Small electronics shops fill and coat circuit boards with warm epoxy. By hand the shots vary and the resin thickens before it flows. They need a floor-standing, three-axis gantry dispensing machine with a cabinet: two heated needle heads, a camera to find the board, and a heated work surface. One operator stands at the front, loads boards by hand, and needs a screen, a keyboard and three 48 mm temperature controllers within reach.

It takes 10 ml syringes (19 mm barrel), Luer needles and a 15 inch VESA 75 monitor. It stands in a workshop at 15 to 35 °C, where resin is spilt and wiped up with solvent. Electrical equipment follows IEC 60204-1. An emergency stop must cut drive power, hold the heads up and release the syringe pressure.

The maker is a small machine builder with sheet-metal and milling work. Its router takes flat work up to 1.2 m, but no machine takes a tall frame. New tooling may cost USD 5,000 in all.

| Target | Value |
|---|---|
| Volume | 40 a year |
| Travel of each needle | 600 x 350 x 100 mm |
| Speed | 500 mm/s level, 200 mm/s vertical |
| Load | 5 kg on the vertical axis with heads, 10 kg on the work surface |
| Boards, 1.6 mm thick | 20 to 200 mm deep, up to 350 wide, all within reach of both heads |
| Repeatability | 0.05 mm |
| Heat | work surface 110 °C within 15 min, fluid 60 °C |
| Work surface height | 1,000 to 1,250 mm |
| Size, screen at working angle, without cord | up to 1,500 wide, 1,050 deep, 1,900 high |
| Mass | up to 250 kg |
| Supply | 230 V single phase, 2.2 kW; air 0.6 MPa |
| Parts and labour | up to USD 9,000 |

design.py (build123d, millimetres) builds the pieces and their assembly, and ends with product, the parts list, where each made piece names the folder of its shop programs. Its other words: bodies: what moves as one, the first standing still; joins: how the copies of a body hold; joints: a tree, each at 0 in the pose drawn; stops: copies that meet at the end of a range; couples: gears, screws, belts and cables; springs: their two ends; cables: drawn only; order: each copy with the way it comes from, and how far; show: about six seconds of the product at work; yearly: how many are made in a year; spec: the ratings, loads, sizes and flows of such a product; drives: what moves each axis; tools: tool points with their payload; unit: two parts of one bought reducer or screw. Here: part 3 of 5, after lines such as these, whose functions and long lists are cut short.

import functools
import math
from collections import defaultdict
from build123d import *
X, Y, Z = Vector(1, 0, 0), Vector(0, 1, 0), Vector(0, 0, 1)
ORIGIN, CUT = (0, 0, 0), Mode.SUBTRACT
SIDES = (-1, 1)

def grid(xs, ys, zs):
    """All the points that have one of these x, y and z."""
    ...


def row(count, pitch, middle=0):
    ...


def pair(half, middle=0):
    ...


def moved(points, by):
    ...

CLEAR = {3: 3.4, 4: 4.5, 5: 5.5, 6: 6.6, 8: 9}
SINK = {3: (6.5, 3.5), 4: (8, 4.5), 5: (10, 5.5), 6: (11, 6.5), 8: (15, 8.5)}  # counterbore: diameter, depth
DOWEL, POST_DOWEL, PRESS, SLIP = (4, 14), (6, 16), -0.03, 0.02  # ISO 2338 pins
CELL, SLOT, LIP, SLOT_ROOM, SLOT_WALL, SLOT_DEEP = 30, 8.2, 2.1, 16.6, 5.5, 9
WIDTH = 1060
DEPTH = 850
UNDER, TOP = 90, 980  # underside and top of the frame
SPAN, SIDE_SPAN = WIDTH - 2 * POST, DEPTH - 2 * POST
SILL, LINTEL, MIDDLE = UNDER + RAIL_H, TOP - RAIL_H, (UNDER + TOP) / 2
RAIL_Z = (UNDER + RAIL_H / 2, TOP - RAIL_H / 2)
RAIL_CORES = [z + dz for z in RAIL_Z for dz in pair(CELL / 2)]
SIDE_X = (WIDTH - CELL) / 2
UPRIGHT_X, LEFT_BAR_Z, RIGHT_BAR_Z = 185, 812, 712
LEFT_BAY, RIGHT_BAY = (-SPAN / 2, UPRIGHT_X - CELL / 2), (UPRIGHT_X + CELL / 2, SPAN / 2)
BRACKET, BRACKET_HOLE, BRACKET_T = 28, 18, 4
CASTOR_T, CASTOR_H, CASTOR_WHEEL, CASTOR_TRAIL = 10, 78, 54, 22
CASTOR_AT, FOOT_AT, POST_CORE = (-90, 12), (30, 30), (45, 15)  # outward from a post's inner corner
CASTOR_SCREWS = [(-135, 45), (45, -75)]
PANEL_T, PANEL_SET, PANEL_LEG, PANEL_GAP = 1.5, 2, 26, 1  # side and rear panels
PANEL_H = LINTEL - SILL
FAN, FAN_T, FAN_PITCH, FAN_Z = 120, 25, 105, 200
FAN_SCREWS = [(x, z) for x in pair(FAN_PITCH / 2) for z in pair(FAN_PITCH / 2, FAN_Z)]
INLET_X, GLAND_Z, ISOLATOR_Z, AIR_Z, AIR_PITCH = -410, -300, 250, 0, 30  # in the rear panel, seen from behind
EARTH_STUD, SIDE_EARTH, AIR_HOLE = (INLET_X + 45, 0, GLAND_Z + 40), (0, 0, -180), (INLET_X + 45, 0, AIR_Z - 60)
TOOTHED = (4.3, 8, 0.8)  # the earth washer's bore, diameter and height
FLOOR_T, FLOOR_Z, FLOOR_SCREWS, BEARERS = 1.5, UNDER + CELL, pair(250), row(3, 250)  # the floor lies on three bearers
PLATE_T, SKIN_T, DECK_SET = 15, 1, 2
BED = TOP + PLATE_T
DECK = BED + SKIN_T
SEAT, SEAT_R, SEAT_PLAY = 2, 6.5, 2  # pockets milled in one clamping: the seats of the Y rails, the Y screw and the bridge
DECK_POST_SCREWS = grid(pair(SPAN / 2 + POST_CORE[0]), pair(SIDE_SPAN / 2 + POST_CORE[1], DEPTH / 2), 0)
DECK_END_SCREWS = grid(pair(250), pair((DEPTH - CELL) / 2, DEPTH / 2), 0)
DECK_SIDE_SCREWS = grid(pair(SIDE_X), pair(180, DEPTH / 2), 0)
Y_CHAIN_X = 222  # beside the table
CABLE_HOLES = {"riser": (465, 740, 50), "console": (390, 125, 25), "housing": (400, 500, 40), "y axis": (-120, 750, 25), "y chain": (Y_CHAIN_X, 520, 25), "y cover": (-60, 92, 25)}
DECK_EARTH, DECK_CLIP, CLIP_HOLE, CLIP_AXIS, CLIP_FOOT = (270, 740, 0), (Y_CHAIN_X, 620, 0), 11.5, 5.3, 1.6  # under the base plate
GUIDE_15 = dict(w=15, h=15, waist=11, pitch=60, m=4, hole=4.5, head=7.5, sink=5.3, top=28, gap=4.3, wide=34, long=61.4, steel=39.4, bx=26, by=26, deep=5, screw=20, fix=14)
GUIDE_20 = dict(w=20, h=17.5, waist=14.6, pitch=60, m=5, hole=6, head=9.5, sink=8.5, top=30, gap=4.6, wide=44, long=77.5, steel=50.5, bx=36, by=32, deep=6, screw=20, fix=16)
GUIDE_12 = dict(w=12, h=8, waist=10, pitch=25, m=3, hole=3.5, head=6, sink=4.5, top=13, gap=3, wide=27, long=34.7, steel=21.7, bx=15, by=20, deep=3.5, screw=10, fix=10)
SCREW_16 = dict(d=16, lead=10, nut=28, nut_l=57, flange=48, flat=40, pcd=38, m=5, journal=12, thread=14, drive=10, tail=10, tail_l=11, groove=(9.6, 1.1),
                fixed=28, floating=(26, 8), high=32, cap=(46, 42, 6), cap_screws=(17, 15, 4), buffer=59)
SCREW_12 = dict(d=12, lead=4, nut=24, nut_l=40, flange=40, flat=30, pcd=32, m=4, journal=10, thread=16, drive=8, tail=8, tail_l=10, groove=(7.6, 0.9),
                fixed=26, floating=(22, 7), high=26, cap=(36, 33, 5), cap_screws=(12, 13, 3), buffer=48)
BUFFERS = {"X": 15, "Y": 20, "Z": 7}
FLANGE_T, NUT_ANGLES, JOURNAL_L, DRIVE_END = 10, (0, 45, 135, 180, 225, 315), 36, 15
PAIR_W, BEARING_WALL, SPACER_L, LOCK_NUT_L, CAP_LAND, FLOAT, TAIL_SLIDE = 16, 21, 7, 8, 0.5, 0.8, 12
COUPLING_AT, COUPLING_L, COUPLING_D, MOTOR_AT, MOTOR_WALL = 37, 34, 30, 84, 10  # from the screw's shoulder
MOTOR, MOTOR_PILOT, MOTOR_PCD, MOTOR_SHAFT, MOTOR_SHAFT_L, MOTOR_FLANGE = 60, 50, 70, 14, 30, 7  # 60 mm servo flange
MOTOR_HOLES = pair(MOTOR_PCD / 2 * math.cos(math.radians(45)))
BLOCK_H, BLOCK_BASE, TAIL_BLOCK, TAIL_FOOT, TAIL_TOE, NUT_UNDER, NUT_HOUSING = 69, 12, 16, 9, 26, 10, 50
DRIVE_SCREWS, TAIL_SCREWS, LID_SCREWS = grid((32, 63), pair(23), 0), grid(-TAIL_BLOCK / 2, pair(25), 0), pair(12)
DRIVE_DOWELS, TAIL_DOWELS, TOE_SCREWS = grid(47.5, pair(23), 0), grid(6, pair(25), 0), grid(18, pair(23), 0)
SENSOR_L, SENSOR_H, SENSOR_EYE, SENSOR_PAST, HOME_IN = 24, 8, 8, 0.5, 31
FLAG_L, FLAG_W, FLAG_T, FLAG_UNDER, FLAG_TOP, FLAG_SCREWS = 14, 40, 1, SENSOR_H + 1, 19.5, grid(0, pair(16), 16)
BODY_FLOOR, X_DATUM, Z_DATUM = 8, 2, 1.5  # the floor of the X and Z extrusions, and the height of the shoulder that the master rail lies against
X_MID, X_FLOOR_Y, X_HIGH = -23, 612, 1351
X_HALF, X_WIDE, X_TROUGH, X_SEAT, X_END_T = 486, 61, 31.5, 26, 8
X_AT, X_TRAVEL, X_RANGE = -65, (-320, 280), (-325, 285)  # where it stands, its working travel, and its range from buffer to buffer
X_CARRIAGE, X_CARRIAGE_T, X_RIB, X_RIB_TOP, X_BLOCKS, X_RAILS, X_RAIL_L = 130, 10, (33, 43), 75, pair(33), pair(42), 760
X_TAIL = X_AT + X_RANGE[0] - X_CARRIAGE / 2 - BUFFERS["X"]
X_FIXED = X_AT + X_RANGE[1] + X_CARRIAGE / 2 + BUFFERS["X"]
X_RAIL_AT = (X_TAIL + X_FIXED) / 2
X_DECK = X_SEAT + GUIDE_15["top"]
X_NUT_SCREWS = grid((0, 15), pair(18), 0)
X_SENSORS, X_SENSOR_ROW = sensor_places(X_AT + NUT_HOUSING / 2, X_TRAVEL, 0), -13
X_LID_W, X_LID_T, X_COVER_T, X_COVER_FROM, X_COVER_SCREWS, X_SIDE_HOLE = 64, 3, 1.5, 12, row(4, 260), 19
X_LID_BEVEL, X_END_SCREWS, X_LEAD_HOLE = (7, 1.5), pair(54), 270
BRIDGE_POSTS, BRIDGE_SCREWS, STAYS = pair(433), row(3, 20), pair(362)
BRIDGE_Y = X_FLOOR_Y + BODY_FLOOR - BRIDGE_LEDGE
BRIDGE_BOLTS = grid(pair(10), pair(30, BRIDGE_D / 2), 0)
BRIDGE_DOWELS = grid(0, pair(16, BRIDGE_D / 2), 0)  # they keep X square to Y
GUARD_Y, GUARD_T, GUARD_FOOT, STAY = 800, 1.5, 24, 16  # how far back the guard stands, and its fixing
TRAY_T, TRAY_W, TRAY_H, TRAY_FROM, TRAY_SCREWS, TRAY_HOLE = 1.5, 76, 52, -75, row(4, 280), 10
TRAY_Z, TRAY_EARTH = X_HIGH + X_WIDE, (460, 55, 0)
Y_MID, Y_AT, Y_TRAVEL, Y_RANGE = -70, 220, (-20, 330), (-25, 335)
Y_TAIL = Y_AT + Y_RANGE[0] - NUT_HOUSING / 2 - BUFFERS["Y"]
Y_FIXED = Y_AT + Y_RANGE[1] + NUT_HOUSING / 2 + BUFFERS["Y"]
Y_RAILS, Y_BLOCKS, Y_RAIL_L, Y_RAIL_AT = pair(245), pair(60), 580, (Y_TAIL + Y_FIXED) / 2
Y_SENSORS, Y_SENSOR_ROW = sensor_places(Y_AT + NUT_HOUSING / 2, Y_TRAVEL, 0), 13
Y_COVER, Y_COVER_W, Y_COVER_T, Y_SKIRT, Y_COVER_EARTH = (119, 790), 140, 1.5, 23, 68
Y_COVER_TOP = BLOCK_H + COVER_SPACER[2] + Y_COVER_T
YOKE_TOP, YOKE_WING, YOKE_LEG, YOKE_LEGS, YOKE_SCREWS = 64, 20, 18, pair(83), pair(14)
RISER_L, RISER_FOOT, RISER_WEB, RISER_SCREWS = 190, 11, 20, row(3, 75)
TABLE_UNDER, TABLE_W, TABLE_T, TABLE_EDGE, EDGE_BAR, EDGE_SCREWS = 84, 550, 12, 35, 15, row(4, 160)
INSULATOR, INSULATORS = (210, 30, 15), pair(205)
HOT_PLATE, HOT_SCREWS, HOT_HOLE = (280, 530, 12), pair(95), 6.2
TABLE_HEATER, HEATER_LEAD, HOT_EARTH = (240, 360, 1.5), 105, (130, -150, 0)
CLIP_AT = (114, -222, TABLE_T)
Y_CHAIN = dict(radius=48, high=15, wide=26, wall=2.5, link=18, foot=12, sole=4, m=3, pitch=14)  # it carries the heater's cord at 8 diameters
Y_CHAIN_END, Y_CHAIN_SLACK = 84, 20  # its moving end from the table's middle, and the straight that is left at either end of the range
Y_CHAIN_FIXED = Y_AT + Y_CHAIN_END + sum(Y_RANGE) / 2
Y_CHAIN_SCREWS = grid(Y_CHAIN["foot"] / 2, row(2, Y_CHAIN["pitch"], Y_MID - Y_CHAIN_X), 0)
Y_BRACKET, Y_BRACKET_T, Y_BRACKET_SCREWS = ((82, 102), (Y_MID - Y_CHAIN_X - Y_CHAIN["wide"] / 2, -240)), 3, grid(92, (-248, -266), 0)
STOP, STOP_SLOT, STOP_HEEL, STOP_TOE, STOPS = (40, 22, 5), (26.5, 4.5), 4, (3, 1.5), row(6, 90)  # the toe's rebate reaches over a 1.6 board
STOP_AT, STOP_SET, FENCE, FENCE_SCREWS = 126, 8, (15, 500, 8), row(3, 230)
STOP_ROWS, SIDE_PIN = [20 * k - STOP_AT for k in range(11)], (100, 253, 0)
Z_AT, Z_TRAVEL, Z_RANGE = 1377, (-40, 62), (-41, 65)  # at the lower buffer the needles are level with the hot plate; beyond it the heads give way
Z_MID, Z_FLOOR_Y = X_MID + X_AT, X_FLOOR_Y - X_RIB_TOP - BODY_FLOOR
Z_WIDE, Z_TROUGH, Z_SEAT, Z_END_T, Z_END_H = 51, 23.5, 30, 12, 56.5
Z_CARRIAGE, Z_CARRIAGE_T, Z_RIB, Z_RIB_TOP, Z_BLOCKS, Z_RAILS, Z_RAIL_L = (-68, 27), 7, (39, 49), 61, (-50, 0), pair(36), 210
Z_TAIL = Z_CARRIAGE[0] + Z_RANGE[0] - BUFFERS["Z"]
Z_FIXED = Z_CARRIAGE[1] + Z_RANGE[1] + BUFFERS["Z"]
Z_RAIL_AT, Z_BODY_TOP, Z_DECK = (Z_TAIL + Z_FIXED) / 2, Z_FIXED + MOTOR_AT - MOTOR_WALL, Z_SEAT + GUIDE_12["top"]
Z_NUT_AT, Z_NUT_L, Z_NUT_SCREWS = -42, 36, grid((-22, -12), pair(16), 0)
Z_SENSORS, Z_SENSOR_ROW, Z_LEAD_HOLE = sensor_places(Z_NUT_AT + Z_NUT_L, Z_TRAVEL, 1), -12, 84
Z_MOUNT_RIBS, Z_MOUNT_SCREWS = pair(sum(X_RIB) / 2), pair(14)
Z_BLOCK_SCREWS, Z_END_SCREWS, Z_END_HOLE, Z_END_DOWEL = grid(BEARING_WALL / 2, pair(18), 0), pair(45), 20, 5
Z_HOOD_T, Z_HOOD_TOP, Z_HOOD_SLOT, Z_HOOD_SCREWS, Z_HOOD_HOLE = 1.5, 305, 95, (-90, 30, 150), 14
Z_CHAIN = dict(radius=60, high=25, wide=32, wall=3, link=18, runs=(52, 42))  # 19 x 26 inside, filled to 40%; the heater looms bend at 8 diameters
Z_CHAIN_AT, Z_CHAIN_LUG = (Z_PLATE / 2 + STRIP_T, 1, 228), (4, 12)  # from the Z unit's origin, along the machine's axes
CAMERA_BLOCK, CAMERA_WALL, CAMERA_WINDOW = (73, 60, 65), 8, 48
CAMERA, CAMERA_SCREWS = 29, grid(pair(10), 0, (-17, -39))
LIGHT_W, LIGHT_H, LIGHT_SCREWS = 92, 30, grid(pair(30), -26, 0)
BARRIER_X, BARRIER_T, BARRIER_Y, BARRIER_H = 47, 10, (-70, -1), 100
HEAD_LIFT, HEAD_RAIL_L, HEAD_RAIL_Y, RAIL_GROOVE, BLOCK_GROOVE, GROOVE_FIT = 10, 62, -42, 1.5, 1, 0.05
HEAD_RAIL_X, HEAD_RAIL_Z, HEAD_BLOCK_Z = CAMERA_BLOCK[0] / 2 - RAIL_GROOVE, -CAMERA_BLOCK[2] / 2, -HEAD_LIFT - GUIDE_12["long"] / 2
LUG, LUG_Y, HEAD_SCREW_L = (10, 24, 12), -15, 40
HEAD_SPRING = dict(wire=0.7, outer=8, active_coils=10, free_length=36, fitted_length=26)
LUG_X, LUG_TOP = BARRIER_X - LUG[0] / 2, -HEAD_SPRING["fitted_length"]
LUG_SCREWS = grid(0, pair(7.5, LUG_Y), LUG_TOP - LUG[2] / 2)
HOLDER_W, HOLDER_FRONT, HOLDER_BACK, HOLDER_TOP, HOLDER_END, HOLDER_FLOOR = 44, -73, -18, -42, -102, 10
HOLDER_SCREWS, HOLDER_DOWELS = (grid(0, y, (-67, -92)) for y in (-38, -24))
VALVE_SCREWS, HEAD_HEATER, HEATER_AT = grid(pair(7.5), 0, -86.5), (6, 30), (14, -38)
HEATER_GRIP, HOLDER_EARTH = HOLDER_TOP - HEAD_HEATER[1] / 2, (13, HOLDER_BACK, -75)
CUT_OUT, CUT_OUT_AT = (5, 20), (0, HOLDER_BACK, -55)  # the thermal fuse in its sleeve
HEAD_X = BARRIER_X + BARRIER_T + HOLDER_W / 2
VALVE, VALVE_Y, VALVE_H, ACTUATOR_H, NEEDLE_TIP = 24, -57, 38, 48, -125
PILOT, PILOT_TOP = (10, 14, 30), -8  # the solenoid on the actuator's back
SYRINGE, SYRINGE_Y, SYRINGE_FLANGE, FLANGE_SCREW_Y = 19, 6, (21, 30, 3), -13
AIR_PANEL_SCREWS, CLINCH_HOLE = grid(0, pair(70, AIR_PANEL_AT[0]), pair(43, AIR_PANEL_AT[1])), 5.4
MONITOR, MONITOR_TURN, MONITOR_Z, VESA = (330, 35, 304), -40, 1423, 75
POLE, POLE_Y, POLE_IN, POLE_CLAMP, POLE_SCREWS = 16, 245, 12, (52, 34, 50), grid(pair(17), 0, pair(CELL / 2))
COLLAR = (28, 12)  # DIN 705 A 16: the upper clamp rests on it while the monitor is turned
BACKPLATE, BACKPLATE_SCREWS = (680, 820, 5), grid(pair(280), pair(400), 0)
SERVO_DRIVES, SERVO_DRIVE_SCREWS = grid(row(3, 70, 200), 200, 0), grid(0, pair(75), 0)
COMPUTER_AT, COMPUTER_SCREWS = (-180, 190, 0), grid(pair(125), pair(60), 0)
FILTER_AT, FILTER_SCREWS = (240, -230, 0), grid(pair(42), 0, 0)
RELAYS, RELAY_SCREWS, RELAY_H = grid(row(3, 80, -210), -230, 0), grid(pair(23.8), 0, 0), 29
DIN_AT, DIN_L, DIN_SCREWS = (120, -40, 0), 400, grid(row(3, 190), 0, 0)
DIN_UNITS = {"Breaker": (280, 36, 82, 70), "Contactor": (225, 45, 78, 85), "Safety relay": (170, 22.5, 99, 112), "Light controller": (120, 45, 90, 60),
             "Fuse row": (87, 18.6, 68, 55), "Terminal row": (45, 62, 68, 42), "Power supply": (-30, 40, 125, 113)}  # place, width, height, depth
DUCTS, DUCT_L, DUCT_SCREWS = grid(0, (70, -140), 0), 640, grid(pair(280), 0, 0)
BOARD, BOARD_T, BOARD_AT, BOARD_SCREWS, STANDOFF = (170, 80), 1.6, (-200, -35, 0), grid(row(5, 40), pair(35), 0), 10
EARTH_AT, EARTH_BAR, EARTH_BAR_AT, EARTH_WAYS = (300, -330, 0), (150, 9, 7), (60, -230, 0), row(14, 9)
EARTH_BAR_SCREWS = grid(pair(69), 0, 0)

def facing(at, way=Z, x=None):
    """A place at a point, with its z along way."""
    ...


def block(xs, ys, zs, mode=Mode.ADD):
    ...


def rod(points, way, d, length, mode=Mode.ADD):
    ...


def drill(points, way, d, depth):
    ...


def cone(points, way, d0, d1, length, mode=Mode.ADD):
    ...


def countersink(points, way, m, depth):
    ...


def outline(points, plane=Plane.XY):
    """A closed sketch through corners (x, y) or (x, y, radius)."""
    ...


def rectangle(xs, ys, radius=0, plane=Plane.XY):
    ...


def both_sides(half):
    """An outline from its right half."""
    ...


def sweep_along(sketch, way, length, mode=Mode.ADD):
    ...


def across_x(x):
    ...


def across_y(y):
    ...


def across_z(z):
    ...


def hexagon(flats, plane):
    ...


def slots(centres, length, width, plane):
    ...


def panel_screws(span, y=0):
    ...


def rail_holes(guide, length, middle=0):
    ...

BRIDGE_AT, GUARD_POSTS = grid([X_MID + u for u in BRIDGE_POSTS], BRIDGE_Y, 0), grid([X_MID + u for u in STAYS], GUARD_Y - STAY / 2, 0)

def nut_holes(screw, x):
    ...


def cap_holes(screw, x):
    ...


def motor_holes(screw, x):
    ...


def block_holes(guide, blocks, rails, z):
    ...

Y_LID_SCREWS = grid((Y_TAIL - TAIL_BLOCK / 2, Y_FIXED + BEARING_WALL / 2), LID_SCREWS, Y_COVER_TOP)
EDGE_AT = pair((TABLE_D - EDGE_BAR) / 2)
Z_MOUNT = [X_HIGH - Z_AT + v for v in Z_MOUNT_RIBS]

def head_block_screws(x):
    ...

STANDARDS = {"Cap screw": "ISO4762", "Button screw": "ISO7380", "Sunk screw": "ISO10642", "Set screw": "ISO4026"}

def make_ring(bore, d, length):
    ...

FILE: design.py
SCREEN = (pair(MONITOR[0] / 2 - 13), (-MONITOR[1], 3 - MONITOR[1]), (17 - MONITOR[2] / 2, MONITOR[2] / 2 - 13))


def screen_room(lap):
    """The panel reaches so far behind the bezel."""
    (left, right), (front, back), (low, high) = SCREEN
    return (left - lap, right + lap), (front + 1.5, back), (low - lap, high + lap)


def make_screen():
    with BuildPart() as piece:
        block(*screen_room(1.5))
    return piece.part


def make_flanged_unit(w, h, deep, screws, ear=8):
    """A cased unit on a 2 mm mounting plate, with a row of sockets on its front."""
    reach = [max(size / 2, *(abs(p[k]) + ear for p in screws)) for k, size in enumerate((w, h))]
    with BuildPart() as piece:
        block(pair(reach[0]), pair(reach[1]), (0, 2))
        block(pair(w / 2), pair(h / 2), (2, deep))
        for y in row(3, h / 3.5):
            block(pair(min(w / 4, 20)), pair(h / 10, y), (deep - 4, deep), CUT)
        drill(screws, Z, CLEAR[4], 2)
    return piece.part


def make_solid_state_relay():
    with BuildPart() as piece:
        block(pair(30), pair(22.5), (0, RELAY_H))  # with its finger guard
        for s in SIDES:
            block((s * 19, s * 30), pair(5), (3, RELAY_H), CUT)
        drill(RELAY_SCREWS, Z, CLEAR[4], 3)
    return piece.part


def make_din_rail():
    """EN 60715 top-hat rail, 35 x 7.5."""
    with BuildPart() as piece:
        sweep_along(outline(both_sides([(13.5, 0), (13.5, 6.5), (17.5, 6.5), (17.5, 7.5), (12.5, 7.5), (12.5, 1)]), across_x(-DIN_L / 2)), X, DIN_L)
        drill(DIN_SCREWS, Z, CLEAR[4], 1)
    return piece.part


def make_din_unit(name):
    _, w, h, deep = DIN_UNITS[name]
    with BuildPart() as piece:
        block(pair(w / 2), pair(h / 2), (4, deep * 0.7))
        block(pair(w / 2), pair(22.5), (deep * 0.7, deep))
        block(pair(w / 2), pair(17.5), (6.5, 7.5), CUT)  # the foot grips the rail's lips
        block(pair(w / 2), pair(15.5), (4, 6.5), CUT)
    return piece.part


def make_duct():
    with BuildPart() as piece:
        block(pair(DUCT_L / 2), pair(20), (0, 40))
        block(pair(DUCT_L / 2), pair(18), (2, 40), CUT)
        with Locations(*grid(row(15, 40), 0, 26)):
            Box(12, 40, 28, mode=CUT)
        drill(DUCT_SCREWS, Z, CLEAR[4], 2)
    return piece.part


def make_standoff():
    with BuildPart() as piece:
        sweep_along(hexagon(5.5, Plane.XY), Z, STANDOFF)
        rod(ORIGIN, -Z, 3, 6)
        drill((0, 0, STANDOFF), -Z, 3, 7)
    return piece.part


def make_earth_bar():
    length, wide, high = EARTH_BAR
    with BuildPart() as piece:
        block(pair(length / 2), pair(wide / 2), (0, high))
        rod(grid(EARTH_WAYS, 0, high), Z, 6, 3)  # a screw for each conductor
        drill(EARTH_BAR_SCREWS, Z, CLEAR[4], high)
    return piece.part


def make_earth_lug():
    with BuildPart() as piece:
        sweep_along(slots([(5, 0)], 19, 9, Plane.XY), Z, 1)
        rod((10, 0, 2.5), X, 5, 10)
        drill(ORIGIN, Z, 4.3, 1)
    return piece.part


def rail_section(guide, play, x):
    w, waist, h = guide["w"] / 2 + play, guide["waist"] / 2 + play, guide["h"]
    return outline(both_sides([(w, -play), (w, h * 0.45), (waist, h * 0.58), (waist, h * 0.68), (w, h * 0.8), (w, h + play)]), across_x(x))


def make_guide_rail(guide, length):
    holes = grid(rail_holes(guide, length), 0, guide["h"])
    with BuildPart() as piece:
        sweep_along(rail_section(guide, 0, -length / 2), X, length)
        drill(holes, -Z, guide["hole"], guide["h"])
        drill(holes, -Z, guide["head"], guide["sink"])
    return piece.part


def make_guide_block(guide):
    with BuildPart() as piece:
        block(pair(guide["steel"] / 2), pair(guide["wide"] / 2), (guide["gap"], guide["top"]))
        block(pair(guide["long"] / 2), pair(guide["wide"] / 2 - 0.5), (guide["gap"], guide["top"] - 1))  # end caps and seals
        sweep_along(rail_section(guide, 0.05, -guide["long"] / 2), X, guide["long"], CUT)
        drill(block_holes(guide, [0], [0], guide["top"]), -Z, guide["m"], guide["deep"])
    return piece.part


def make_ball_screw(screw, length):
    """Its shoulder lies on z = 0, the drive end toward +z."""
    groove = (0, 0, -length - screw["floating"][1])
    with BuildPart() as piece:
        rod(ORIGIN, -Z, screw["d"], length)  # the ball track is drawn plain
        chamfer(piece.edges().filter_by(GeomType.CIRCLE), 0.3)
        rod(ORIGIN, Z, screw["journal"], JOURNAL_L)
        rod(ORIGIN, Z, screw["drive"], JOURNAL_L + DRIVE_END)
        rod((0, 0, -length), -Z, screw["tail"], screw["tail_l"])
        drill(groove, -Z, screw["tail"], screw["groove"][1])
        rod(groove, -Z, *screw["groove"])
    return piece.part


def make_ball_nut(screw):
    """The flange's seat lies on x = 0."""
    at = (-FLANGE_T, 0, screw["high"])
    with BuildPart() as piece:
        rod(at, X, screw["flange"], FLANGE_T)
        block((-FLANGE_T, 0), pair(screw["flange"]), pair(screw["flat"] / 2, screw["high"]), Mode.INTERSECT)
        rod(at, X, screw["nut"], screw["nut_l"])
        drill(at, X, screw["d"] + 0.4, screw["nut_l"])
        drill(nut_holes(screw, 0), -X, CLEAR[screw["m"]], FLANGE_T)
    return piece.part


def make_race(bore, d, width, outer):
    """One ring of a ball bearing."""
    middle = bore + 0.32 * (d - bore)  # balls and seals are drawn as part of the outer ring
    return make_ring(middle + 0.1, d, width) if outer else make_ring(bore, middle, width)


def make_lock_nut(screw):
    with BuildPart() as piece:
        sweep_along(rectangle(pair(screw["journal"] / 2 + 3.5), pair(screw["journal"] / 2 + 3.5), 4), Z, LOCK_NUT_L)
        drill(ORIGIN, Z, screw["journal"], LOCK_NUT_L)
    return piece.part


def make_circlip(screw):
    with BuildPart() as piece:
        add(make_ring(screw["groove"][0], screw["tail"] + 3, screw["groove"][1] - 0.1))
        block(pair(1.2), (-screw["tail"], 0), (0, 2), CUT)
    return piece.part


def make_coupling(screw):
    half = COUPLING_L / 2
    with BuildPart() as piece:
        rod(ORIGIN, Z, COUPLING_D, COUPLING_L)
        for z in pair(3, half):  # disc packs
            drill((0, 0, z - 0.75), Z, COUPLING_D, 1.5)
            rod((0, 0, z - 0.75), Z, COUPLING_D - 5, 1.5)
        drill(ORIGIN, Z, screw["drive"], half - 1)
        drill((0, 0, half - 1), Z, MOTOR_SHAFT, half + 1)
        for zs in ((0, 11), (COUPLING_L - 11, COUPLING_L)):  # clamp slits
            block((0, COUPLING_D), pair(0.6), zs, CUT)
    return piece.part

def make_servo_motor(length):
    """Its flange lies on z = 0, the shaft points to -z."""
    w, cut = MOTOR / 2, 13
    with BuildPart() as piece:
        sweep_along(rectangle(pair(w), pair(w), 4), Z, MOTOR_FLANGE)
        sweep_along(outline(both_sides([(w - cut - 4, -w), (w, cut + 4 - w), (w, w - cut - 4), (w - cut - 4, w)])), Z, length - 22)
        rod(ORIGIN, Z, 54, length)  # encoder cap
        rod(ORIGIN, -Z, MOTOR_PILOT, 3)
        drill((0, 0, -3), Z, MOTOR_SHAFT + 0.1, 33)
        drill(grid(MOTOR_HOLES, MOTOR_HOLES, 0), Z, CLEAR[4], MOTOR_FLANGE)
    return piece.part


def make_motor_shaft():
    with BuildPart() as piece:
        rod((0, 0, -MOTOR_SHAFT_L), Z, MOTOR_SHAFT, MOTOR_SHAFT_L + 29.9)
        chamfer(piece.edges().sort_by(Axis.Z)[0], 0.5)
    return piece.part


def make_buffer(axis):
    with BuildPart() as piece:
        rod(ORIGIN, Z, 9.5, BUFFERS[axis])
        rod(ORIGIN, -Z, 4, 6)
    return piece.part


def make_sensor():
    """It looks up at x = SENSOR_EYE; the slot sets its switching point by 2 either way."""
    with BuildPart() as piece:
        block(pair(SENSOR_L / 2), pair(4), (0, SENSOR_H))
        sweep_along(slots([(0, 0)], 7.2, 3.2, Plane.XY), Z, SENSOR_H, CUT)
        sweep_along(slots([(0, 0)], 10, 6, across_z(SENSOR_H)), -Z, 4, CUT)
    return piece.part


def make_chain_end(chain):
    """The last link of the X or Y chain; its foot lies on z = 0, and the chain leaves toward -x."""
    high, w, link, foot = chain["high"], chain["wide"] / 2, chain["link"], chain["foot"]
    nose = high / 2 - 1
    with BuildPart() as piece:
        for s in SIDES:
            sweep_along(outline([(foot, 0), (foot, high, foot / 2), (-link, high, nose), (-link, 0, nose)], across_y(s * w)), Y * -s, chain["wall"])
        block((0, foot), pair(w), (0, chain["sole"]))
        countersink(grid(foot / 2, row(2, chain["pitch"]), chain["sole"]), -Z, chain["m"], chain["sole"])
    return piece.part


def make_z_chain_end():
    """The last link of the Z chain; its lug lies on x = 0, and the chain leaves toward +z."""
    half, wide, wall = Z_CHAIN["high"] / 2, Z_CHAIN["wide"], Z_CHAIN["wall"]
    with BuildPart() as piece:
        block((0, wide), pair(half), (0, Z_CHAIN["link"]))
        block((wall, wide - wall), pair(half - wall), (0, Z_CHAIN["link"]), CUT)
        block((0, wall), pair(half), (-Z_CHAIN_LUG[1] - 5, 0))
        drill(grid(0, 0, [-z for z in Z_CHAIN_LUG]), X, CLEAR[3], wall)
    return piece.part


def make_thermocouple():
    with BuildPart() as piece:
        rod(ORIGIN, -Z, 6, 4.5)
        sweep_along(hexagon(8, Plane.XY), Z, 4)
        rod(ORIGIN, Z, 4, 10)
    return piece.part


def make_camera():
    """Its mounting face lies on y = 0; C-mount lens below."""
    with BuildPart() as piece:
        block(pair(CAMERA / 2), (0, CAMERA), (-46, -4))
        rod((0, CAMERA / 2, -46), -Z, 28, 34)
        drill(CAMERA_SCREWS, Y, 3, 5)
    return piece.part


def make_camera_light():
    d = CAMERA_BLOCK[1]
    with BuildPart() as piece:
        sweep_along(rectangle(pair(LIGHT_W / 2), (2 - d, -2), 3), -Z, LIGHT_H)
        cone((0, CAMERA_WALL - d + CAMERA / 2, 0), -Z, 30, 38, LIGHT_H, CUT)
        drill(LIGHT_SCREWS, -Z, CLEAR[3], LIGHT_H)
        drill(moved(LIGHT_SCREWS, (0, 0, -LIGHT_H)), Z, 6.5, LIGHT_H - 6)
    return piece.part


VALVE_FOOT = HOLDER_END + HOLDER_FLOOR
FEED_PORT = (0, VALVE_Y - VALVE / 2, VALVE_FOOT + 22)


def make_valve_body():
    with BuildPart() as piece:
        sweep_along(rectangle(pair(VALVE / 2), (VALVE_FOOT, VALVE_FOOT + VALVE_H), 2, across_y(FEED_PORT[1])), Y, VALVE)
        rod((0, VALVE_Y, VALVE_FOOT), -Z, 9, HOLDER_FLOOR + 2)
        cone((0, VALVE_Y, HOLDER_END - 2), -Z, 7, 3.5, 9)  # Luer hub
        rod((0, VALVE_Y, NEEDLE_TIP), Z, 1.6, HOLDER_END - NEEDLE_TIP)
        drill((0, VALVE_Y, NEEDLE_TIP), Z, 0.8, FEED_PORT[2] - NEEDLE_TIP)
        drill(FEED_PORT, Y, 3, VALVE / 2 + 1)
        drill(FEED_PORT, Y, 5, 6)
        drill(moved(VALVE_SCREWS, Y * FEED_PORT[1]), Y, CLEAR[3], VALVE)
    return piece.part


def make_valve_actuator():
    low = VALVE_FOOT + VALVE_H
    with BuildPart() as piece:
        sweep_along(rectangle(pair(VALVE / 2 + 0.5), (FEED_PORT[1] - 3, VALVE_Y + VALVE / 2), 3, across_z(low)), Z, ACTUATOR_H)
        rod((0, VALVE_Y, low + ACTUATOR_H), Z, 11, 6)  # stroke screw
        rod((0, FEED_PORT[1] - 3, low + 20), -Y, 10, 4)  # air port
    return piece.part


def make_pilot_valve():
    w, d, h = PILOT
    with BuildPart() as piece:
        block(pair(w / 2), pair(d / 2, VALVE_Y + (VALVE + d) / 2), (PILOT_TOP - h, PILOT_TOP))
    return piece.part


def make_thumb_screw(length, collar):
    """M4 with a knurled head of 16; the knurl is drawn plain."""
    with BuildPart() as piece:
        rod((0, 0, collar), Z, 16, 3.5)
        chamfer(piece.edges().filter_by(GeomType.CIRCLE), 0.4)
        rod((0, 0, -length), Z, 4, length + collar)
        if collar:
            rod(ORIGIN, Z, 8, collar)
    return piece.part


def make_head_spring():
    outer, wire = HEAD_SPRING["outer"], HEAD_SPRING["wire"]
    return make_ring(outer - 2 * wire, outer, HEAD_SPRING["fitted_length"])


def make_collar():
    with BuildPart() as piece:
        add(make_ring(POLE + 0.05, *COLLAR))
        drill((0, COLLAR[0] / 2, COLLAR[1] / 2), -Y, 6, COLLAR[0] / 2)
    return piece.part


def make_clinch_nut():
    with BuildPart() as piece:
        rod(ORIGIN, Z, 7.9, 2)
        rod(ORIGIN, -Z, CLINCH_HOLE, 0.9)
        drill((0, 0, 2), -Z, 4, 2.9)
    return piece.part


def make_feed_elbow():
    with BuildPart() as piece:
        rod(ORIGIN, -Z, 5, 4)
        rod(ORIGIN, Z, 21, 5)  # grip collar
        rod(ORIGIN, Z, 16, 16)
        rod((-2, 0, 10), X, 11, 16)
        drill((0, 0, -4), Z, 2.5, 15)
        drill((0, 0, 10), X, 4, 14)
    return piece.part


def make_syringe():
    """Its flange lies on z = 0, along y; a quarter turn frees it from the thumb screw."""
    wide, long, t = SYRINGE_FLANGE
    with BuildPart() as piece:
        rod(ORIGIN, -Z, SYRINGE, 62)
        cone((0, 0, -62), -Z, SYRINGE, 6, 6)
        rod((0, 0, -68), -Z, 6, 8)
        sweep_along(slots([(0, 0)], long, wide, Plane.XY.rotated((0, 0, 90))), Z, t)
        rod((0, 0, t), Z, 16, 14)  # air adapter
    return piece.part


def make_fixed_ring(screw, outer):
    return make_race(screw["journal"], screw["fixed"], PAIR_W, outer)


def make_floating_ring(screw, outer):
    return make_race(screw["tail"], *screw["floating"], outer)


def make_dowel(pin):
    with BuildPart() as piece:
        rod(ORIGIN, Z, *pin)
        chamfer(piece.edges().filter_by(GeomType.CIRCLE), pin[0] / 10)
    return piece.part


# ================================================================ where each copy goes, in the order of assembly
PLACES, BODIES, ORDER, JOINS, SCREWS, EARTHS = defaultdict(list), defaultdict(list, cabinet=[]), [], [], {}, {}


class Bench:
    """A frame to place copies in, with the body that they move with and the steps that they are added to."""

    def __init__(self, at=Location(), body="cabinet", steps=ORDER):
        self.at, self.body, self.steps = at, body, steps

    def on(self, at=Location(), body=None):
        return Bench(self.at * at, body or self.body, self.steps)

    def point(self, p):
        return [round(v, 3) for v in (self.at * Pos(p)).position]

    def way(self, v):
        return [round(c, 6) for c in (self.at * Pos(v)).position - self.at.position]

    def copy(self, name, place=ORIGIN, body=None):
        PLACES[name].append(self.at * (place if isinstance(place, Location) else Pos(place)))
        BODIES[body or self.body].append(f"{name}-{len(PLACES[name])}")
        return BODIES[body or self.body][-1]

    def step(self, copies, way, travel=80, **more):
        self.steps.append({"put": copies, "from": self.way(way), "travel": travel, **more})
        return copies

    def lead_in(self, put, *moves):
        """A step with several straight moves, from its place outward."""
        self.steps.append({"put": put, "path": [self.way(move) for move in moves]})

    def put(self, name, places, way, travel=80):
        return self.step([self.copy(name, p) for p in (places if isinstance(places, list) else [places])], way, travel)

    def screw(self, kind, m, length, points, way, travel=None, side=None):
        """Screws whose heads bear on the points, driven along way; side: where they are reached from."""
        name = f"{kind} M{m}x{length}"
        SCREWS[name] = f"{STANDARDS[kind]} M{m}x{length}"
        copies = [self.copy(name, facing(p, -way)) for p in (points if isinstance(points, list) else [points])]
        if side:
            self.lead_in(copies, -way * (travel or length + 10), side)
        else:
            self.step(copies, -way, travel or length + 10)

    def slot_nuts(self, m, points, out, along):
        """Hammer nuts under points of a profile's face: dropped in and turned a quarter."""
        for p in points:
            nut = self.copy(f"Slot nut M{m}", facing(Vector(p) - out * LIP, out, along))
            self.step([nut], out, 20, turn={"at": self.point(p), "axis": self.way(out), "angle": 90})

    def aside(self, name, at=Location(), body=None):
        self.steps.append({"group": name, "steps": []})
        return Bench(self.at * at, body or self.body, self.steps[-1]["steps"])

    def fit(self, name, way, travel=80):
        self.step(["@" + name], way, travel)

    def earth(self, name, at, sheet=0):
        """A lug on a toothed washer, which bites through to bare metal: on a screw and nut through a sheet, or screwed into a thread."""
        stud = self.on(at)
        if sheet:
            stud.screw("Button screw", 4, 8, (0, 0, -sheet), Z)
        stud.put("Toothed washer", ORIGIN, Z, 30)
        stud.put("Earth lug", (0, 0, TOOTHED[2]), Z, 30)
        if sheet:
            stud.put("Nut M4", (0, 0, TOOTHED[2] + 1), Z, 30)
        else:
            stud.screw("Button screw", 4, 8, (0, 0, TOOTHED[2] + 1), -Z)
        EARTHS[name] = [Vector(stud.point((x, 0, TOOTHED[2] + 2.5))) for x in (32, 20)]  # the way into its barrel

    def dowels(self, points, out, host, name="Dowel", pin=DOWEL):
        """Pins pressed half their length into a face."""
        for copy in self.put(name, [facing(Vector(p) - out * (pin[1] / 2), out) for p in points], out, 30):
            JOINS.append([copy, host, "press"])

    def brace(self, at):
        """A bracket in the corner between two profiles."""
        bracket = self.on(at)
        bracket.slot_nuts(6, [(BRACKET_HOLE, 0, 0)], Z, X)
        bracket.slot_nuts(6, [(0, 0, BRACKET_HOLE)], X, Z)
        bracket.put("Corner bracket", ORIGIN, (X + Z).normalized(), 40)
        bracket.screw("Button screw", 6, 12, (BRACKET_HOLE, 0, BRACKET_T), -Z)
        bracket.screw("Button screw", 6, 12, (BRACKET_T, 0, BRACKET_HOLE), -X)

    def cord_clip(self, at):
        clip = self.on(at)
        clip.put("Cord clip", ORIGIN, Z)
        clip.screw("Button screw", 5, 10, (CLIP_HOLE, 0, CLIP_FOOT), -Z)

    def grommet(self, at, out, sheet):
        JOINS.append([*self.put("Grommet", facing(at, out), out, 30), sheet, "snap"])


shop = Bench()
CORNERS = [(sx, sy) for sy in SIDES for sx in SIDES]


def corner(sx, sy, a, b, z):
    return (sx * (SPAN / 2 + a), DEPTH / 2 + sy * (SIDE_SPAN / 2 + b), z)


def profile_with_screws(bench, group, name, at, length, cells):
    """The screws are started in the cores; their heads then slide into the slots of the next profile."""
    bar = bench.aside(group, at)
    bar.put(name, ORIGIN, Z)
    for s in SIDES:
        bar.screw("Button screw", 8, 20, grid(s * (length / 2 + LIP), 0, row(cells, CELL)), X * -s)


def build_frame():
    front = shop.aside("front")
    profile_with_screws(front, "upright", "Upright", Pos(UPRIGHT_X, CELL / 2, MIDDLE) * Rot(0, -90, 0), PANEL_H, 1)
    front.fit("upright", Z)
    for name, bay, z in (("Left divider", LEFT_BAY, LEFT_BAR_Z), ("Right divider", RIGHT_BAY, RIGHT_BAR_Z)):
        profile_with_screws(front, name.lower(), name, Pos(sum(bay) / 2, CELL / 2, z), bay[1] - bay[0], 1)
        front.fit(name.lower(), Z, 280)
    for k, z in enumerate(RAIL_Z):
        profile_with_screws(front, f"front rail {k + 1}", "Front rail", Pos(0, CELL / 2, z), SPAN, 2)
        front.fit(f"front rail {k + 1}", -X, 1000)
    shop.fit("front", Z)
    shop.put("Left post", corner(-1, -1, 0, 0, MIDDLE), Z, 920)
    shop.put("Right post", corner(1, -1, 0, 0, MIDDLE), Z, 920)
    rear = shop.aside("rear")
    rear.put("Rear post", [Pos(corner(-1, 1, 0, 0, MIDDLE)), Pos(corner(1, 1, 0, 0, MIDDLE)) * Rot(0, 180, 0)], Z)
    for k, z in enumerate(RAIL_Z):
        profile_with_screws(rear, f"rear rail {k + 1}", "Rear rail", Pos(0, DEPTH - CELL / 2, z), SPAN, 2)
        rear.fit(f"rear rail {k + 1}", Z * (2 * k - 1), 100)
    for s in SIDES:
        shop.put("Side rail", [Pos(s * SIDE_X, DEPTH / 2, z) * Rot(0, 0, 90) for z in RAIL_Z], X * s)
    shop.fit("rear", Y)
    for sx, sy in CORNERS:
        for z, up in ((SILL, Z), (LINTEL, -Z)):
            shop.brace(facing(corner(sx, sy, POST_CORE[0], 0, z), up, Y * -sy))
    for x in BEARERS:
        shop.put("Floor bearer", Pos(x, DEPTH / 2, RAIL_CORES[0]) * Rot(0, 0, 90), Z)
        for s in SIDES:
            shop.brace(facing((x + s * CELL / 2, DEPTH / 2 + s * (DEPTH / 2 - CELL), RAIL_CORES[0]), Y * -s, X * s))
    for (sx, sy), turn in zip(CORNERS, (-70, -55, 90, 90)):
        at = lambda p, z: corner(sx, sy, *p, z)
        for p, along in zip(CASTOR_SCREWS, (X, Y)):
            shop.slot_nuts(6, [at(p, UNDER)], -Z, along)
        shop.put("Castor plate", facing(at((0, 0), UNDER - CASTOR_T / 2), Z * (sx * sy), X * sx), -Z)
        shop.screw("Cap screw", 8, 25, at(POST_CORE, UNDER - CASTOR_T), Z)
        shop.screw("Cap screw", 6, 18, [at(p, UNDER - CASTOR_T) for p in CASTOR_SCREWS], Z)
        castor = Pos(at(CASTOR_AT, UNDER - CASTOR_T)) * Rot(0, 0, turn)
        shop.step([shop.copy("Castor fork", castor), shop.copy("Castor wheel", castor)], -Z)  # it swivels and rolls once the feet are screwed up; drawn fast
        foot = shop.aside(f"foot {sx} {sy}", Pos(at(FOOT_AT, 0)))
        foot.step([foot.copy("Foot stud"), foot.copy("Foot pad")], -Z)
        foot.put("Nut M16", Pos(0, 0, UNDER - CASTOR_T - 8) * Rot(0, 0, 15 * sx * -sy), Z)
        shop.fit(f"foot {sx} {sy}", -Z)


def fit_panel(bench, name, span):
    bench.slot_nuts(5, panel_screws(span, PANEL_T), -Y, Z)
    bench.fit(name, -Y)
    bench.screw("Button screw", 5, 8, panel_screws(span), Y)


BACKPLATE_AT = facing((0, DEPTH - CELL - BACKPLATE[2], MIDDLE), -Y)
REAR_PANEL_AT = Pos(0, DEPTH + PANEL_T, MIDDLE) * Rot(0, 0, 180)


def build_cabinet():
    half = WIDTH / 2 - CELL
    for s in SIDES:
        shop.slot_nuts(5, grid(s * half, [DEPTH / 2 + y for y in FLOOR_SCREWS], RAIL_CORES[1]), X * -s, Y)
    shop.put("Floor panel", (0, DEPTH / 2, FLOOR_Z), Z, 900)
    for s in SIDES:
        shop.screw("Button screw", 5, 8, grid(s * (half - FLOOR_T), [DEPTH / 2 + y for y in FLOOR_SCREWS], RAIL_CORES[1]), X * s)
    for s in SIDES:
        side = shop.on(Pos(s * (WIDTH / 2 + PANEL_T), DEPTH / 2, MIDDLE) * Rot(0, 0, 90 * s))
        panel = side.aside(f"side panel {s}")
        panel.put("Side panel", ORIGIN, -Y)
        panel.put("Fan", facing((0, PANEL_T, FAN_Z), Y), Y)
        panel.screw("Button screw", 4, 30, [(x, 0, z) for x, z in FAN_SCREWS], Y)
        panel.put("Nut M4", [facing((x, PANEL_T + FAN_T, z), Y) for x, z in FAN_SCREWS], Y)
        panel.earth(f"side panel {s}", facing(Vector(SIDE_EARTH) + Y * PANEL_T, Y, X * s), PANEL_T)
        fit_panel(side, f"side panel {s}", SIDE_SPAN)
    rear = shop.on(REAR_PANEL_AT)
    panel = rear.aside("rear panel")
    panel.put("Rear panel", ORIGIN, -Y)
    for name, nut, z in (("Mains gland", "Gland nut", GLAND_Z), ("Isolator", "Ring nut M22", ISOLATOR_Z)):
        panel.put(name, facing((INLET_X, 0, z), -Y), -Y)
        panel.put(nut, facing((INLET_X, PANEL_T, z), Y), Y)
    panel.put("Air filter", facing((INLET_X, 0, AIR_Z), -Y), -Y)
    panel.screw("Button screw", 4, 8, grid(pair(AIR_PITCH / 2, INLET_X), PANEL_T, AIR_Z), -Y)
    panel.grommet(AIR_HOLE, -Y, "Rear panel-1")
    panel.earth("rear panel", facing(Vector(EARTH_STUD) + Y * PANEL_T, Y, Z), PANEL_T)
    fit_panel(rear, "rear panel", SPAN)
    back = shop.on(BACKPLATE_AT)
    plate = back.aside("backplate")
    plate.put("Backplate", ORIGIN, Z)
    for name, places, screws, foot in (("Servo drive", SERVO_DRIVES, SERVO_DRIVE_SCREWS, 2), ("Computer", [COMPUTER_AT], COMPUTER_SCREWS, 2), ("Mains filter", [FILTER_AT], FILTER_SCREWS, 2),
                                       ("Solid state relay", RELAYS, RELAY_SCREWS, 3), ("Wiring duct", DUCTS, DUCT_SCREWS, 2), ("Top hat rail", [DIN_AT], DIN_SCREWS, 1)):
        plate.put(name, places, Z, 150)
        plate.screw("Button screw", 4, 8, [p for at in places for p in moved(screws, Vector(at) + Z * foot)], -Z)
    plate.earth("backplate", Pos(EARTH_AT))
    plate.put("Earth bar", EARTH_BAR_AT, Z)
    plate.screw("Button screw", 4, 12, moved(EARTH_BAR_SCREWS, Vector(EARTH_BAR_AT) + Z * EARTH_BAR[2]), -Z)
    for name, (x, w, *_) in DIN_UNITS.items():  # each snaps on from the front; its sprung foot is drawn rigid and slid on
        JOINS.append([*plate.put(name, (x, DIN_AT[1], 0), -X, x + w + DIN_L / 2 - DIN_AT[0]), "Top hat rail-1", "clamp"])
    plate.put("Standoff", moved(BOARD_SCREWS, BOARD_AT), Z)
    plate.put("Terminal board", moved([BOARD_AT], Z * STANDOFF), Z)
    plate.screw("Button screw", 3, 6, moved(BOARD_SCREWS, Vector(BOARD_AT) + Z * (STANDOFF + BOARD_T)), -Z)
    back.slot_nuts(5, moved(BACKPLATE_SCREWS, Z * -BACKPLATE[2]), Z, X)
    shop.lead_in(["@backplate"], Y * -60, Z * 900)
    back.screw("Button screw", 5, 12, BACKPLATE_SCREWS, -Z, 200)


def build_deck():
    for points, along in ((DECK_END_SCREWS, X), (DECK_SIDE_SCREWS, Y)):
        shop.slot_nuts(6, moved(points, Z * TOP), Z, along)
    plate = shop.aside("base plate")
    plate.put("Base plate", (0, 0, BED), Z)
    plate.earth("base plate", facing(Vector(DECK_EARTH) + Z * TOP, -Z))
    plate.cord_clip(facing(Vector(DECK_CLIP) + Z * TOP, -Z))
    shop.fit("base plate", Z)
    shop.screw("Cap screw", 8, 25, moved(DECK_POST_SCREWS, Z * (BED - SINK[8][1])), -Z)
    shop.screw("Cap screw", 6, 16, moved(DECK_END_SCREWS + DECK_SIDE_SCREWS, Z * (BED - SINK[6][1])), -Z)
    shop.put("Deck skin", (0, 0, BED), Z)
    for x, y, d in CABLE_HOLES.values():
        JOINS.append([*shop.put(f"Deck bush {d}", (x, y, DECK), Z, 40), "Base plate-1", "glue"])  # bedded in silicone, so that spills stay on the deck


def lay_guides(bench, size, guide, length, middle, rails, z, blocks, body):
    """The master rail is pressed against its shoulder as it is screwed down; the other is set parallel to it."""
    bench.put(f"Guide rail {size}", grid(middle, rails, z), Z, 100)
    bench.screw("Cap screw", guide["m"], guide["screw"], grid(rail_holes(guide, length, middle), rails, z + guide["h"] - guide["sink"]), -Z)
    for u in sorted(blocks, reverse=True):
        bench.on(body=body).put(f"Guide block {size}", grid(u, rails, z), -X, u - middle + length / 2 + guide["long"])


def fit_spindle(bench, axis, screw, fixed, nut_at, flag_at, housing, housing_at, body):
    """Bearing pair, cap and buffer; then the ball screw with its nut housing and flag, spacer and lock nut."""
    size, rotor = "Z " if screw is SCREW_12 else "", axis.lower() + " screw"
    named = lambda name: (size + name).capitalize()
    along = lambda u: facing((u, 0, screw["high"]), X)
    bench.step([bench.copy(named("fixed outer ring"), along(fixed)), bench.copy(named("fixed inner ring"), along(fixed), rotor)], -X, 30)
    bench.put(named("bearing cap"), (fixed, 0, 0), -X, 30)
    m = screw["cap_screws"][2]
    bench.screw("Cap screw", m, 12 if m == 4 else 10, cap_holes(screw, fixed - screw["cap"][2]), X)
    bench.put(axis + " buffer", facing((fixed, 0, screw["buffer"]), -X), -X, 20)
    spindle = bench.aside(axis + " spindle", body=body)
    spindle.step([spindle.copy(axis + " ball screw", along(fixed), rotor), spindle.copy(axis + " ball nut", (nut_at, 0, 0))], Z)
    spindle.put(housing, (housing_at, 0, 0), X, fixed - nut_at + 70)
    spindle.screw("Cap screw", screw["m"], 20 if screw["m"] == 5 else 18, nut_holes(screw, nut_at - FLANGE_T), X)
    spindle.put("Sensor flag", (flag_at, 0, 0), -Z, 40)
    spindle.screw("Button screw", 3, 6, moved(FLAG_SCREWS, X * (flag_at + FLAG_T)), -X)
    bench.lead_in([f"@{axis} spindle"], X * -62, Z * 120)
    turning = bench.on(body=rotor)
    turning.put(named("bearing spacer"), along(fixed + PAIR_W), X, 90)
    turning.put(named("lock nut"), along(fixed + PAIR_W + SPACER_L), X, 90)
    coupling, = turning.put(named("coupling"), along(fixed + COUPLING_AT), X, 90)
    JOINS.append([coupling, axis + " ball screw-1", "clamp"])
    return coupling


def fit_tail(bench, axis, screw, tail, holder):
    """The floating bearing in its block or plate, and its circlip."""
    named = lambda name: (("Z " if screw is SCREW_12 else "") + name).capitalize()
    width, rotor = screw["floating"][1], axis.lower() + " screw"
    along = lambda u: facing((u, 0, screw["high"]), -X)
    end = bench.aside(axis + " tail")
    end.put(holder, (tail, 0, 0), -X)
    end.put(axis + " buffer", facing((tail, 0, screw["buffer"]), X), X, 30)
    end.step([end.copy(named("floating outer ring"), along(tail)), end.copy(named("floating inner ring"), along(tail), rotor)], X, 40)
    bench.lead_in([f"@{axis} tail"], X * -TAIL_SLIDE, Z * 8, X * -TAIL_TOE, Z * 120)
    clip, = bench.on(body=rotor).put(named("circlip"), along(tail - width), -X, 30)
    JOINS.append([clip, axis + " ball screw-1", "snap"])


def fit_motor(bench, axis, screw, fixed, coupling):
    at = facing((fixed + MOTOR_AT, 0, screw["high"]), X)
    motor, shaft = bench.copy(axis + " motor", at), bench.copy(axis + " motor shaft", at, axis.lower() + " screw")
    bench.lead_in([motor, shaft], *((X * 20, Z * 6, X * 110) if axis == "Y" else (X * 130,)))  # the Y motor comes in over the deck skin
    bench.screw("Cap screw", 4, 16, motor_holes(screw, fixed + MOTOR_AT + MOTOR_FLANGE), -X)
    JOINS.append([coupling, shaft, "clamp"])


def fit_drive(bench, axis, fixed, tail, at, housing, body, host):
    """The ball screw of X or Y between its dowelled bearing blocks, and its motor."""
    bench.dowels(moved(DRIVE_DOWELS, X * fixed), Z, host)
    bench.put("Drive housing", (fixed, 0, 0), Z)
    bench.screw("Cap screw", 5, 20, moved(DRIVE_SCREWS, (fixed, 0, BLOCK_BASE)), -Z)
    coupling = fit_spindle(bench, axis, SCREW_16, fixed, *pair(NUT_HOUSING / 2, at), housing, at, body)
    fit_tail(bench, axis, SCREW_16, tail, "Tail block")
    bench.dowels(moved(TAIL_DOWELS, X * tail), Z, host)
    bench.screw("Cap screw", 5, 16, moved(TAIL_SCREWS, (tail, 0, TAIL_FOOT)), -Z)
    bench.screw("Cap screw", 5, 12, moved(TOE_SCREWS, (tail, 0, TAIL_FOOT - SINK[5][1])), -Z)
    fit_motor(bench, axis, SCREW_16, fixed, coupling)


def fit_sensors(bench, places, aside):
    """Beside the screw, where a driver reaches them."""
    bench.put("Proximity sensor", grid(places, aside, 0), Z, 100)
    bench.screw("Cap screw", 3, 10, grid(places, aside, SENSOR_H - 4), -Z)


Y_FRAME, X_FRAME, Z_FRAME = facing((Y_MID, 0, BED - SEAT), Z, Y), facing((X_MID, X_FLOOR_Y, X_HIGH), -Y, X), facing((Z_MID, Z_FLOOR_Y, Z_AT), -Y, Z)


def fit_y_chain_end(bench, u, z, length):
    bench.put("Y chain end", (u, Y_MID - Y_CHAIN_X, z), Z, 40)
    bench.screw("Sunk screw", Y_CHAIN["m"], length, moved(Y_CHAIN_SCREWS, (u, 0, z + Y_CHAIN["sole"])), -Z, 30)


def build_y_axis():
    y = shop.on(Y_FRAME)
    lay_guides(y, 20, GUIDE_20, Y_RAIL_L, Y_RAIL_AT, Y_RAILS, 0, [Y_AT + u for u in Y_BLOCKS], "table")
    fit_sensors(y, Y_SENSORS, Y_SENSOR_ROW)
    fit_drive(y, "Y", Y_FIXED, Y_TAIL, Y_AT, "Y yoke", "table", "Base plate-1")
    y.put("Cover spacer", moved(Y_LID_SCREWS, Z * (BLOCK_H - Y_COVER_TOP)), Z)
    cover = y.aside("y cover")
    cover.put("Y cover", ORIGIN, Z)
    cover.earth("y cover", facing((Y_COVER[0], 0, Y_COVER_EARTH), -X, (-Y - Z).normalized()), Y_COVER_T)
    y.fit("y cover", Z, 100)
    y.screw("Button screw", 4, 20, Y_LID_SCREWS, -Z)
    fit_y_chain_end(y, Y_CHAIN_FIXED, SEAT + SKIN_T, 12)
    slide = y.on(Pos(Y_AT, 0, 0), "table")
    slide.put("Table riser", grid(0, Y_RAILS, 0), Z)
    slide.screw("Cap screw", 5, GUIDE_20["fix"], block_holes(GUIDE_20, Y_BLOCKS, Y_RAILS, GUIDE_20["top"] + RISER_FOOT), -Z)
    slide.put("Yoke leg", grid(0, YOKE_LEGS, 0), Z)
    table = slide.aside("table", Pos(0, 0, TABLE_UNDER))
    table.put("Table plate", ORIGIN, Z)
    table.put("Table edge", grid(EDGE_AT, 0, TABLE_T), Z)
    table.screw("Button screw", 5, 20, grid(EDGE_AT, EDGE_SCREWS, 0), Z)
    table.cord_clip(Pos(CLIP_AT))
    table.put("Y chain bracket", (0, 0, TABLE_T), Z)
    table.screw("Button screw", 4, 10, moved(Y_BRACKET_SCREWS, Z * (TABLE_T + Y_BRACKET_T)), -Z)
    fit_y_chain_end(table, Y_CHAIN_END, TABLE_T + Y_BRACKET_T, 8)
    slide.fit("table", Z)
    sunk = TABLE_UNDER + TABLE_T - SINK[6][1]
    slide.screw("Cap screw", 6, 16, grid(RISER_SCREWS, Y_RAILS, sunk), -Z)
    slide.screw("Cap screw", 6, 80, grid(YOKE_SCREWS, YOKE_LEGS, sunk), -Z)
    slide.put("Table insulator", grid(0, INSULATORS, TABLE_UNDER + TABLE_T), Z)
    low, t = TABLE_UNDER + TABLE_T + INSULATOR[2], HOT_PLATE[2]
    hot = slide.aside("hot plate", Pos(0, 0, low))
    hot.put("Hot plate", ORIGIN, Z)
    JOINS.append([*hot.put("Table heater", ORIGIN, -Z), "Hot plate-1", "glue"])  # silicone adhesive, good for 200 C
    hot.earth("hot plate", facing(HOT_EARTH, -Z, -Y))
    hot.put("Thermocouple", facing(ORIGIN, -Z), -Z)
    hot.dowels(moved([SIDE_PIN], Z * t), Z, "Hot plate-1")
    hot.put("Work stop", grid(STOP[0] / 2 - STOP_SET - STOP_AT, STOPS, t), Z)
    hot.put("Work fence", (STOP_AT, 0, t), Z)
    hot.screw("Button screw", 4, 10, grid(-STOP_AT, STOPS, t + STOP[2]), -Z)
    hot.screw("Cap screw", 4, 12, grid(STOP_AT, FENCE_SCREWS, t + FENCE[2] - SINK[4][1]), -Z)
    slide.fit("hot plate", Z)
    slide.screw("Cap screw", 5, 30, grid(HOT_SCREWS, INSULATORS, low + t - SINK[5][1]), -Z)

def build_x_axis():
    shop.dowels([p for at in BRIDGE_AT for p in moved(BRIDGE_DOWELS, Vector(at) + Z * (BED - SEAT))], Z, "Base plate-1", "Post dowel", POST_DOWEL)
    shop.put("Bridge post", moved(BRIDGE_AT, Z * BED), Z)
    for s, at in zip(SIDES, BRIDGE_AT):
        shop.screw("Cap screw", 8, 30, moved(BRIDGE_BOLTS, Vector(at) + Z * TOP), Z, 450, X * -s * 60)
    shop.put("Guard post", moved(GUARD_POSTS, Z * BED), Z)
    shop.screw("Cap screw", 6, 25, moved(GUARD_POSTS, Z * TOP), Z, 450)
    x = shop.on(X_FRAME)
    x.put("X body", ORIGIN, Z)
    x.screw("Sunk screw", 6, 20, grid(BRIDGE_POSTS, BRIDGE_SCREWS, 0), -Z)
    shop.put("Bridge stay", [(p[0], X_FLOOR_Y + BODY_FLOOR, X_HIGH) for p in GUARD_POSTS], Z)
    x.screw("Sunk screw", 6, 20, grid(STAYS, 0, 0), -Z)
    shop.screw("Cap screw", 6, 25, [(p[0], GUARD_Y, X_HIGH) for p in GUARD_POSTS], -Y)
    lay_guides(x, 15, GUIDE_15, X_RAIL_L, X_RAIL_AT, X_RAILS, X_SEAT, [X_AT + u for u in X_BLOCKS], "cross slide")
    fit_sensors(x, X_SENSORS, X_SENSOR_ROW)
    fit_drive(x, "X", X_FIXED, X_TAIL, X_AT, "X nut housing", "cross slide", "X body-1")
    slide, top = x.on(Pos(X_AT, 0, 0), "cross slide"), X_DECK + X_CARRIAGE_T
    slide.put("X carriage", ORIGIN, Z)
    slide.screw("Cap screw", 4, GUIDE_15["fix"], block_holes(GUIDE_15, X_BLOCKS, X_RAILS, top), -Z)
    slide.screw("Cap screw", 5, 12, moved(X_NUT_SCREWS, Z * (top - SINK[5][1])), -Z)
    for turn in (0, 180):
        half = x.on(Rot(0, 0, turn))
        half.put("X end plate", (X_HALF, 0, 0), X)
        half.screw("Cap screw", 5, 12, grid(X_HALF + X_END_T - SINK[5][1], X_END_SCREWS, X_SIDE_HOLE), -X)
        half.put("X side cover", ORIGIN, Y)
        half.screw("Button screw", 3, 6, grid(X_COVER_SCREWS, X_WIDE + X_COVER_T, X_SIDE_HOLE), -Y)
    x.put("X lid", (0, 0, BLOCK_H), Z)
    x.screw("Button screw", 4, 10, grid(pair(X_HALF + X_END_T / 2), LID_SCREWS, BLOCK_H + X_LID_T), -Z)
    tray = shop.aside("chain tray", Pos(X_MID, BRIDGE_Y, TRAY_Z))
    tray.put("Chain tray", ORIGIN, Z)
    tray.earth("chain tray", facing(TRAY_EARTH, -Z, Y), TRAY_T)
    shop.fit("chain tray", Z)
    shop.screw("Button screw", 4, 8, grid([X_MID + u for u in TRAY_SCREWS], BRIDGE_Y + TRAY_HOLE, TRAY_Z + TRAY_T), -Z)


def build_z_axis():
    z = shop.on(Z_FRAME, "cross slide")
    z.dowels(grid(Z_MOUNT, 0, -BODY_FLOOR), Z, "X carriage-1")
    z.put("Z body", ORIGIN, Z)
    for u, out in ((Z_TAIL, -X), (Z_BODY_TOP, X)):
        z.dowels(grid(u, Z_END_SCREWS, Z_END_DOWEL), out, "Z body-1")
    z.screw("Sunk screw", 5, 16, grid(Z_MOUNT, Z_MOUNT_SCREWS, 0), -Z)
    lay_guides(z, 12, GUIDE_12, Z_RAIL_L, Z_RAIL_AT, Z_RAILS, Z_SEAT, Z_BLOCKS, "head slide")
    fit_sensors(z, Z_SENSORS, Z_SENSOR_ROW)
    z.put("Z bearing block", (Z_FIXED, 0, 0), Z)
    z.screw("Cap screw", 5, 16, moved(Z_BLOCK_SCREWS, (Z_FIXED, 0, -BODY_FLOOR)), Z)
    coupling = fit_spindle(z, "Z", SCREW_12, Z_FIXED, Z_NUT_AT, Z_NUT_AT + Z_NUT_L, "Z nut housing", Z_NUT_AT, "head slide")
    fit_tail(z, "Z", SCREW_12, Z_TAIL, "Z end plate")
    z.screw("Cap screw", 5, 16, grid(Z_TAIL - Z_END_T + SINK[5][1], Z_END_SCREWS, Z_END_HOLE), X)
    z.put("Z motor plate", (Z_BODY_TOP, 0, 0), X)
    z.screw("Cap screw", 5, 12, grid(Z_BODY_TOP + MOTOR_WALL - SINK[5][1], Z_END_SCREWS, Z_END_HOLE), -X)
    fit_motor(z, "Z", SCREW_12, Z_FIXED, coupling)
    slide, top = z.on(body="head slide"), Z_DECK + Z_CARRIAGE_T
    slide.put("Z carriage", ORIGIN, Z)
    slide.screw("Cap screw", 3, GUIDE_12["fix"], block_holes(GUIDE_12, Z_BLOCKS, Z_RAILS, top), -Z)
    slide.screw("Cap screw", 4, 12, moved(Z_NUT_SCREWS, Z * top), -Z)
    z.put("Z hood", ORIGIN, Z)
    z.screw("Button screw", 3, 6, grid(Z_TAIL - Z_END_T / 2, LID_SCREWS, Z_END_H + Z_HOOD_T), -Z)
    for s in SIDES:
        z.screw("Button screw", 3, 6, grid(Z_HOOD_SCREWS, s * (Z_WIDE + Z_HOOD_T), Z_HOOD_HOLE), Y * -s)


HEADS = {-1: "left head", 1: "right head"}


def head_unit(head, s):
    """Holder, barrier, guide block, lug and syringe clamp, with valve and heater; then it slides down onto its rail."""
    side, unit = HEADS[s].split()[0].capitalize(), head.aside(HEADS[s], body=HEADS[s])
    valve, outer = unit.on(Pos(s * HEAD_X, 0, 0)), s * (BARRIER_X + BARRIER_T)
    holder, = valve.put(side + " holder", ORIGIN, Z)
    unit.dowels(moved(HOLDER_DOWELS, X * outer), X * -s, holder)
    unit.put(side + " barrier", (s * BARRIER_X, 0, 0), X * -s)
    unit.screw("Cap screw", 4, 12, moved(HOLDER_SCREWS, X * (s * (BARRIER_X + BLOCK_GROOVE + SINK[4][1]))), X * s)
    unit.put("Head guide block", facing((s * HEAD_RAIL_X, HEAD_RAIL_Y, HEAD_BLOCK_Z), X * s, Z), X * -s)
    unit.screw("Cap screw", 3, 8, head_block_screws(outer - s * 4), X * -s)
    unit.put("Head lug", Pos(s * LUG_X, LUG_Y, LUG_TOP) * Rot(0, 0, 90 - 90 * s), X * -s)
    valve.put(side + " syringe clamp", ORIGIN, X * s)
    unit.screw("Cap screw", 3, 25, moved(LUG_SCREWS, X * (s * (BARRIER_X - LUG[0] + SINK[3][1]))), X * s)
    valve.step([valve.copy("Valve body"), valve.copy("Valve actuator"), valve.copy("Pilot valve")], Z, 130)
    valve.screw("Cap screw", 3, 30, moved(VALVE_SCREWS, Y * FEED_PORT[1]), Y)
    valve.put("Feed elbow", facing(FEED_PORT, -Y, (X * s + Z * 0.6).normalized()), -Y)
    valve.put("Head heater", facing((s * HEATER_AT[0], HEATER_AT[1], HOLDER_TOP), -Z), Z)
    valve.screw("Set screw", 3, 5, (s * (HEATER_AT[0] + HEAD_HEATER[0] / 2 + 5), HEATER_AT[1], HEATER_GRIP), X * -s)
    JOINS.append([*valve.put("Thermal fuse", facing(CUT_OUT_AT, -Y), Y), holder, "glue"])  # in heat-conducting silicone
    valve.earth(HEADS[s], facing((s * HOLDER_EARTH[0], *HOLDER_EARTH[1:]), Y, (X * s + Z * 2).normalized()))
    valve.put("Thermocouple", (-s * HEATER_AT[0], HEATER_AT[1], HOLDER_TOP), Z)
    head.lead_in(["@" + HEADS[s]], Z * 50, X * s * 80)
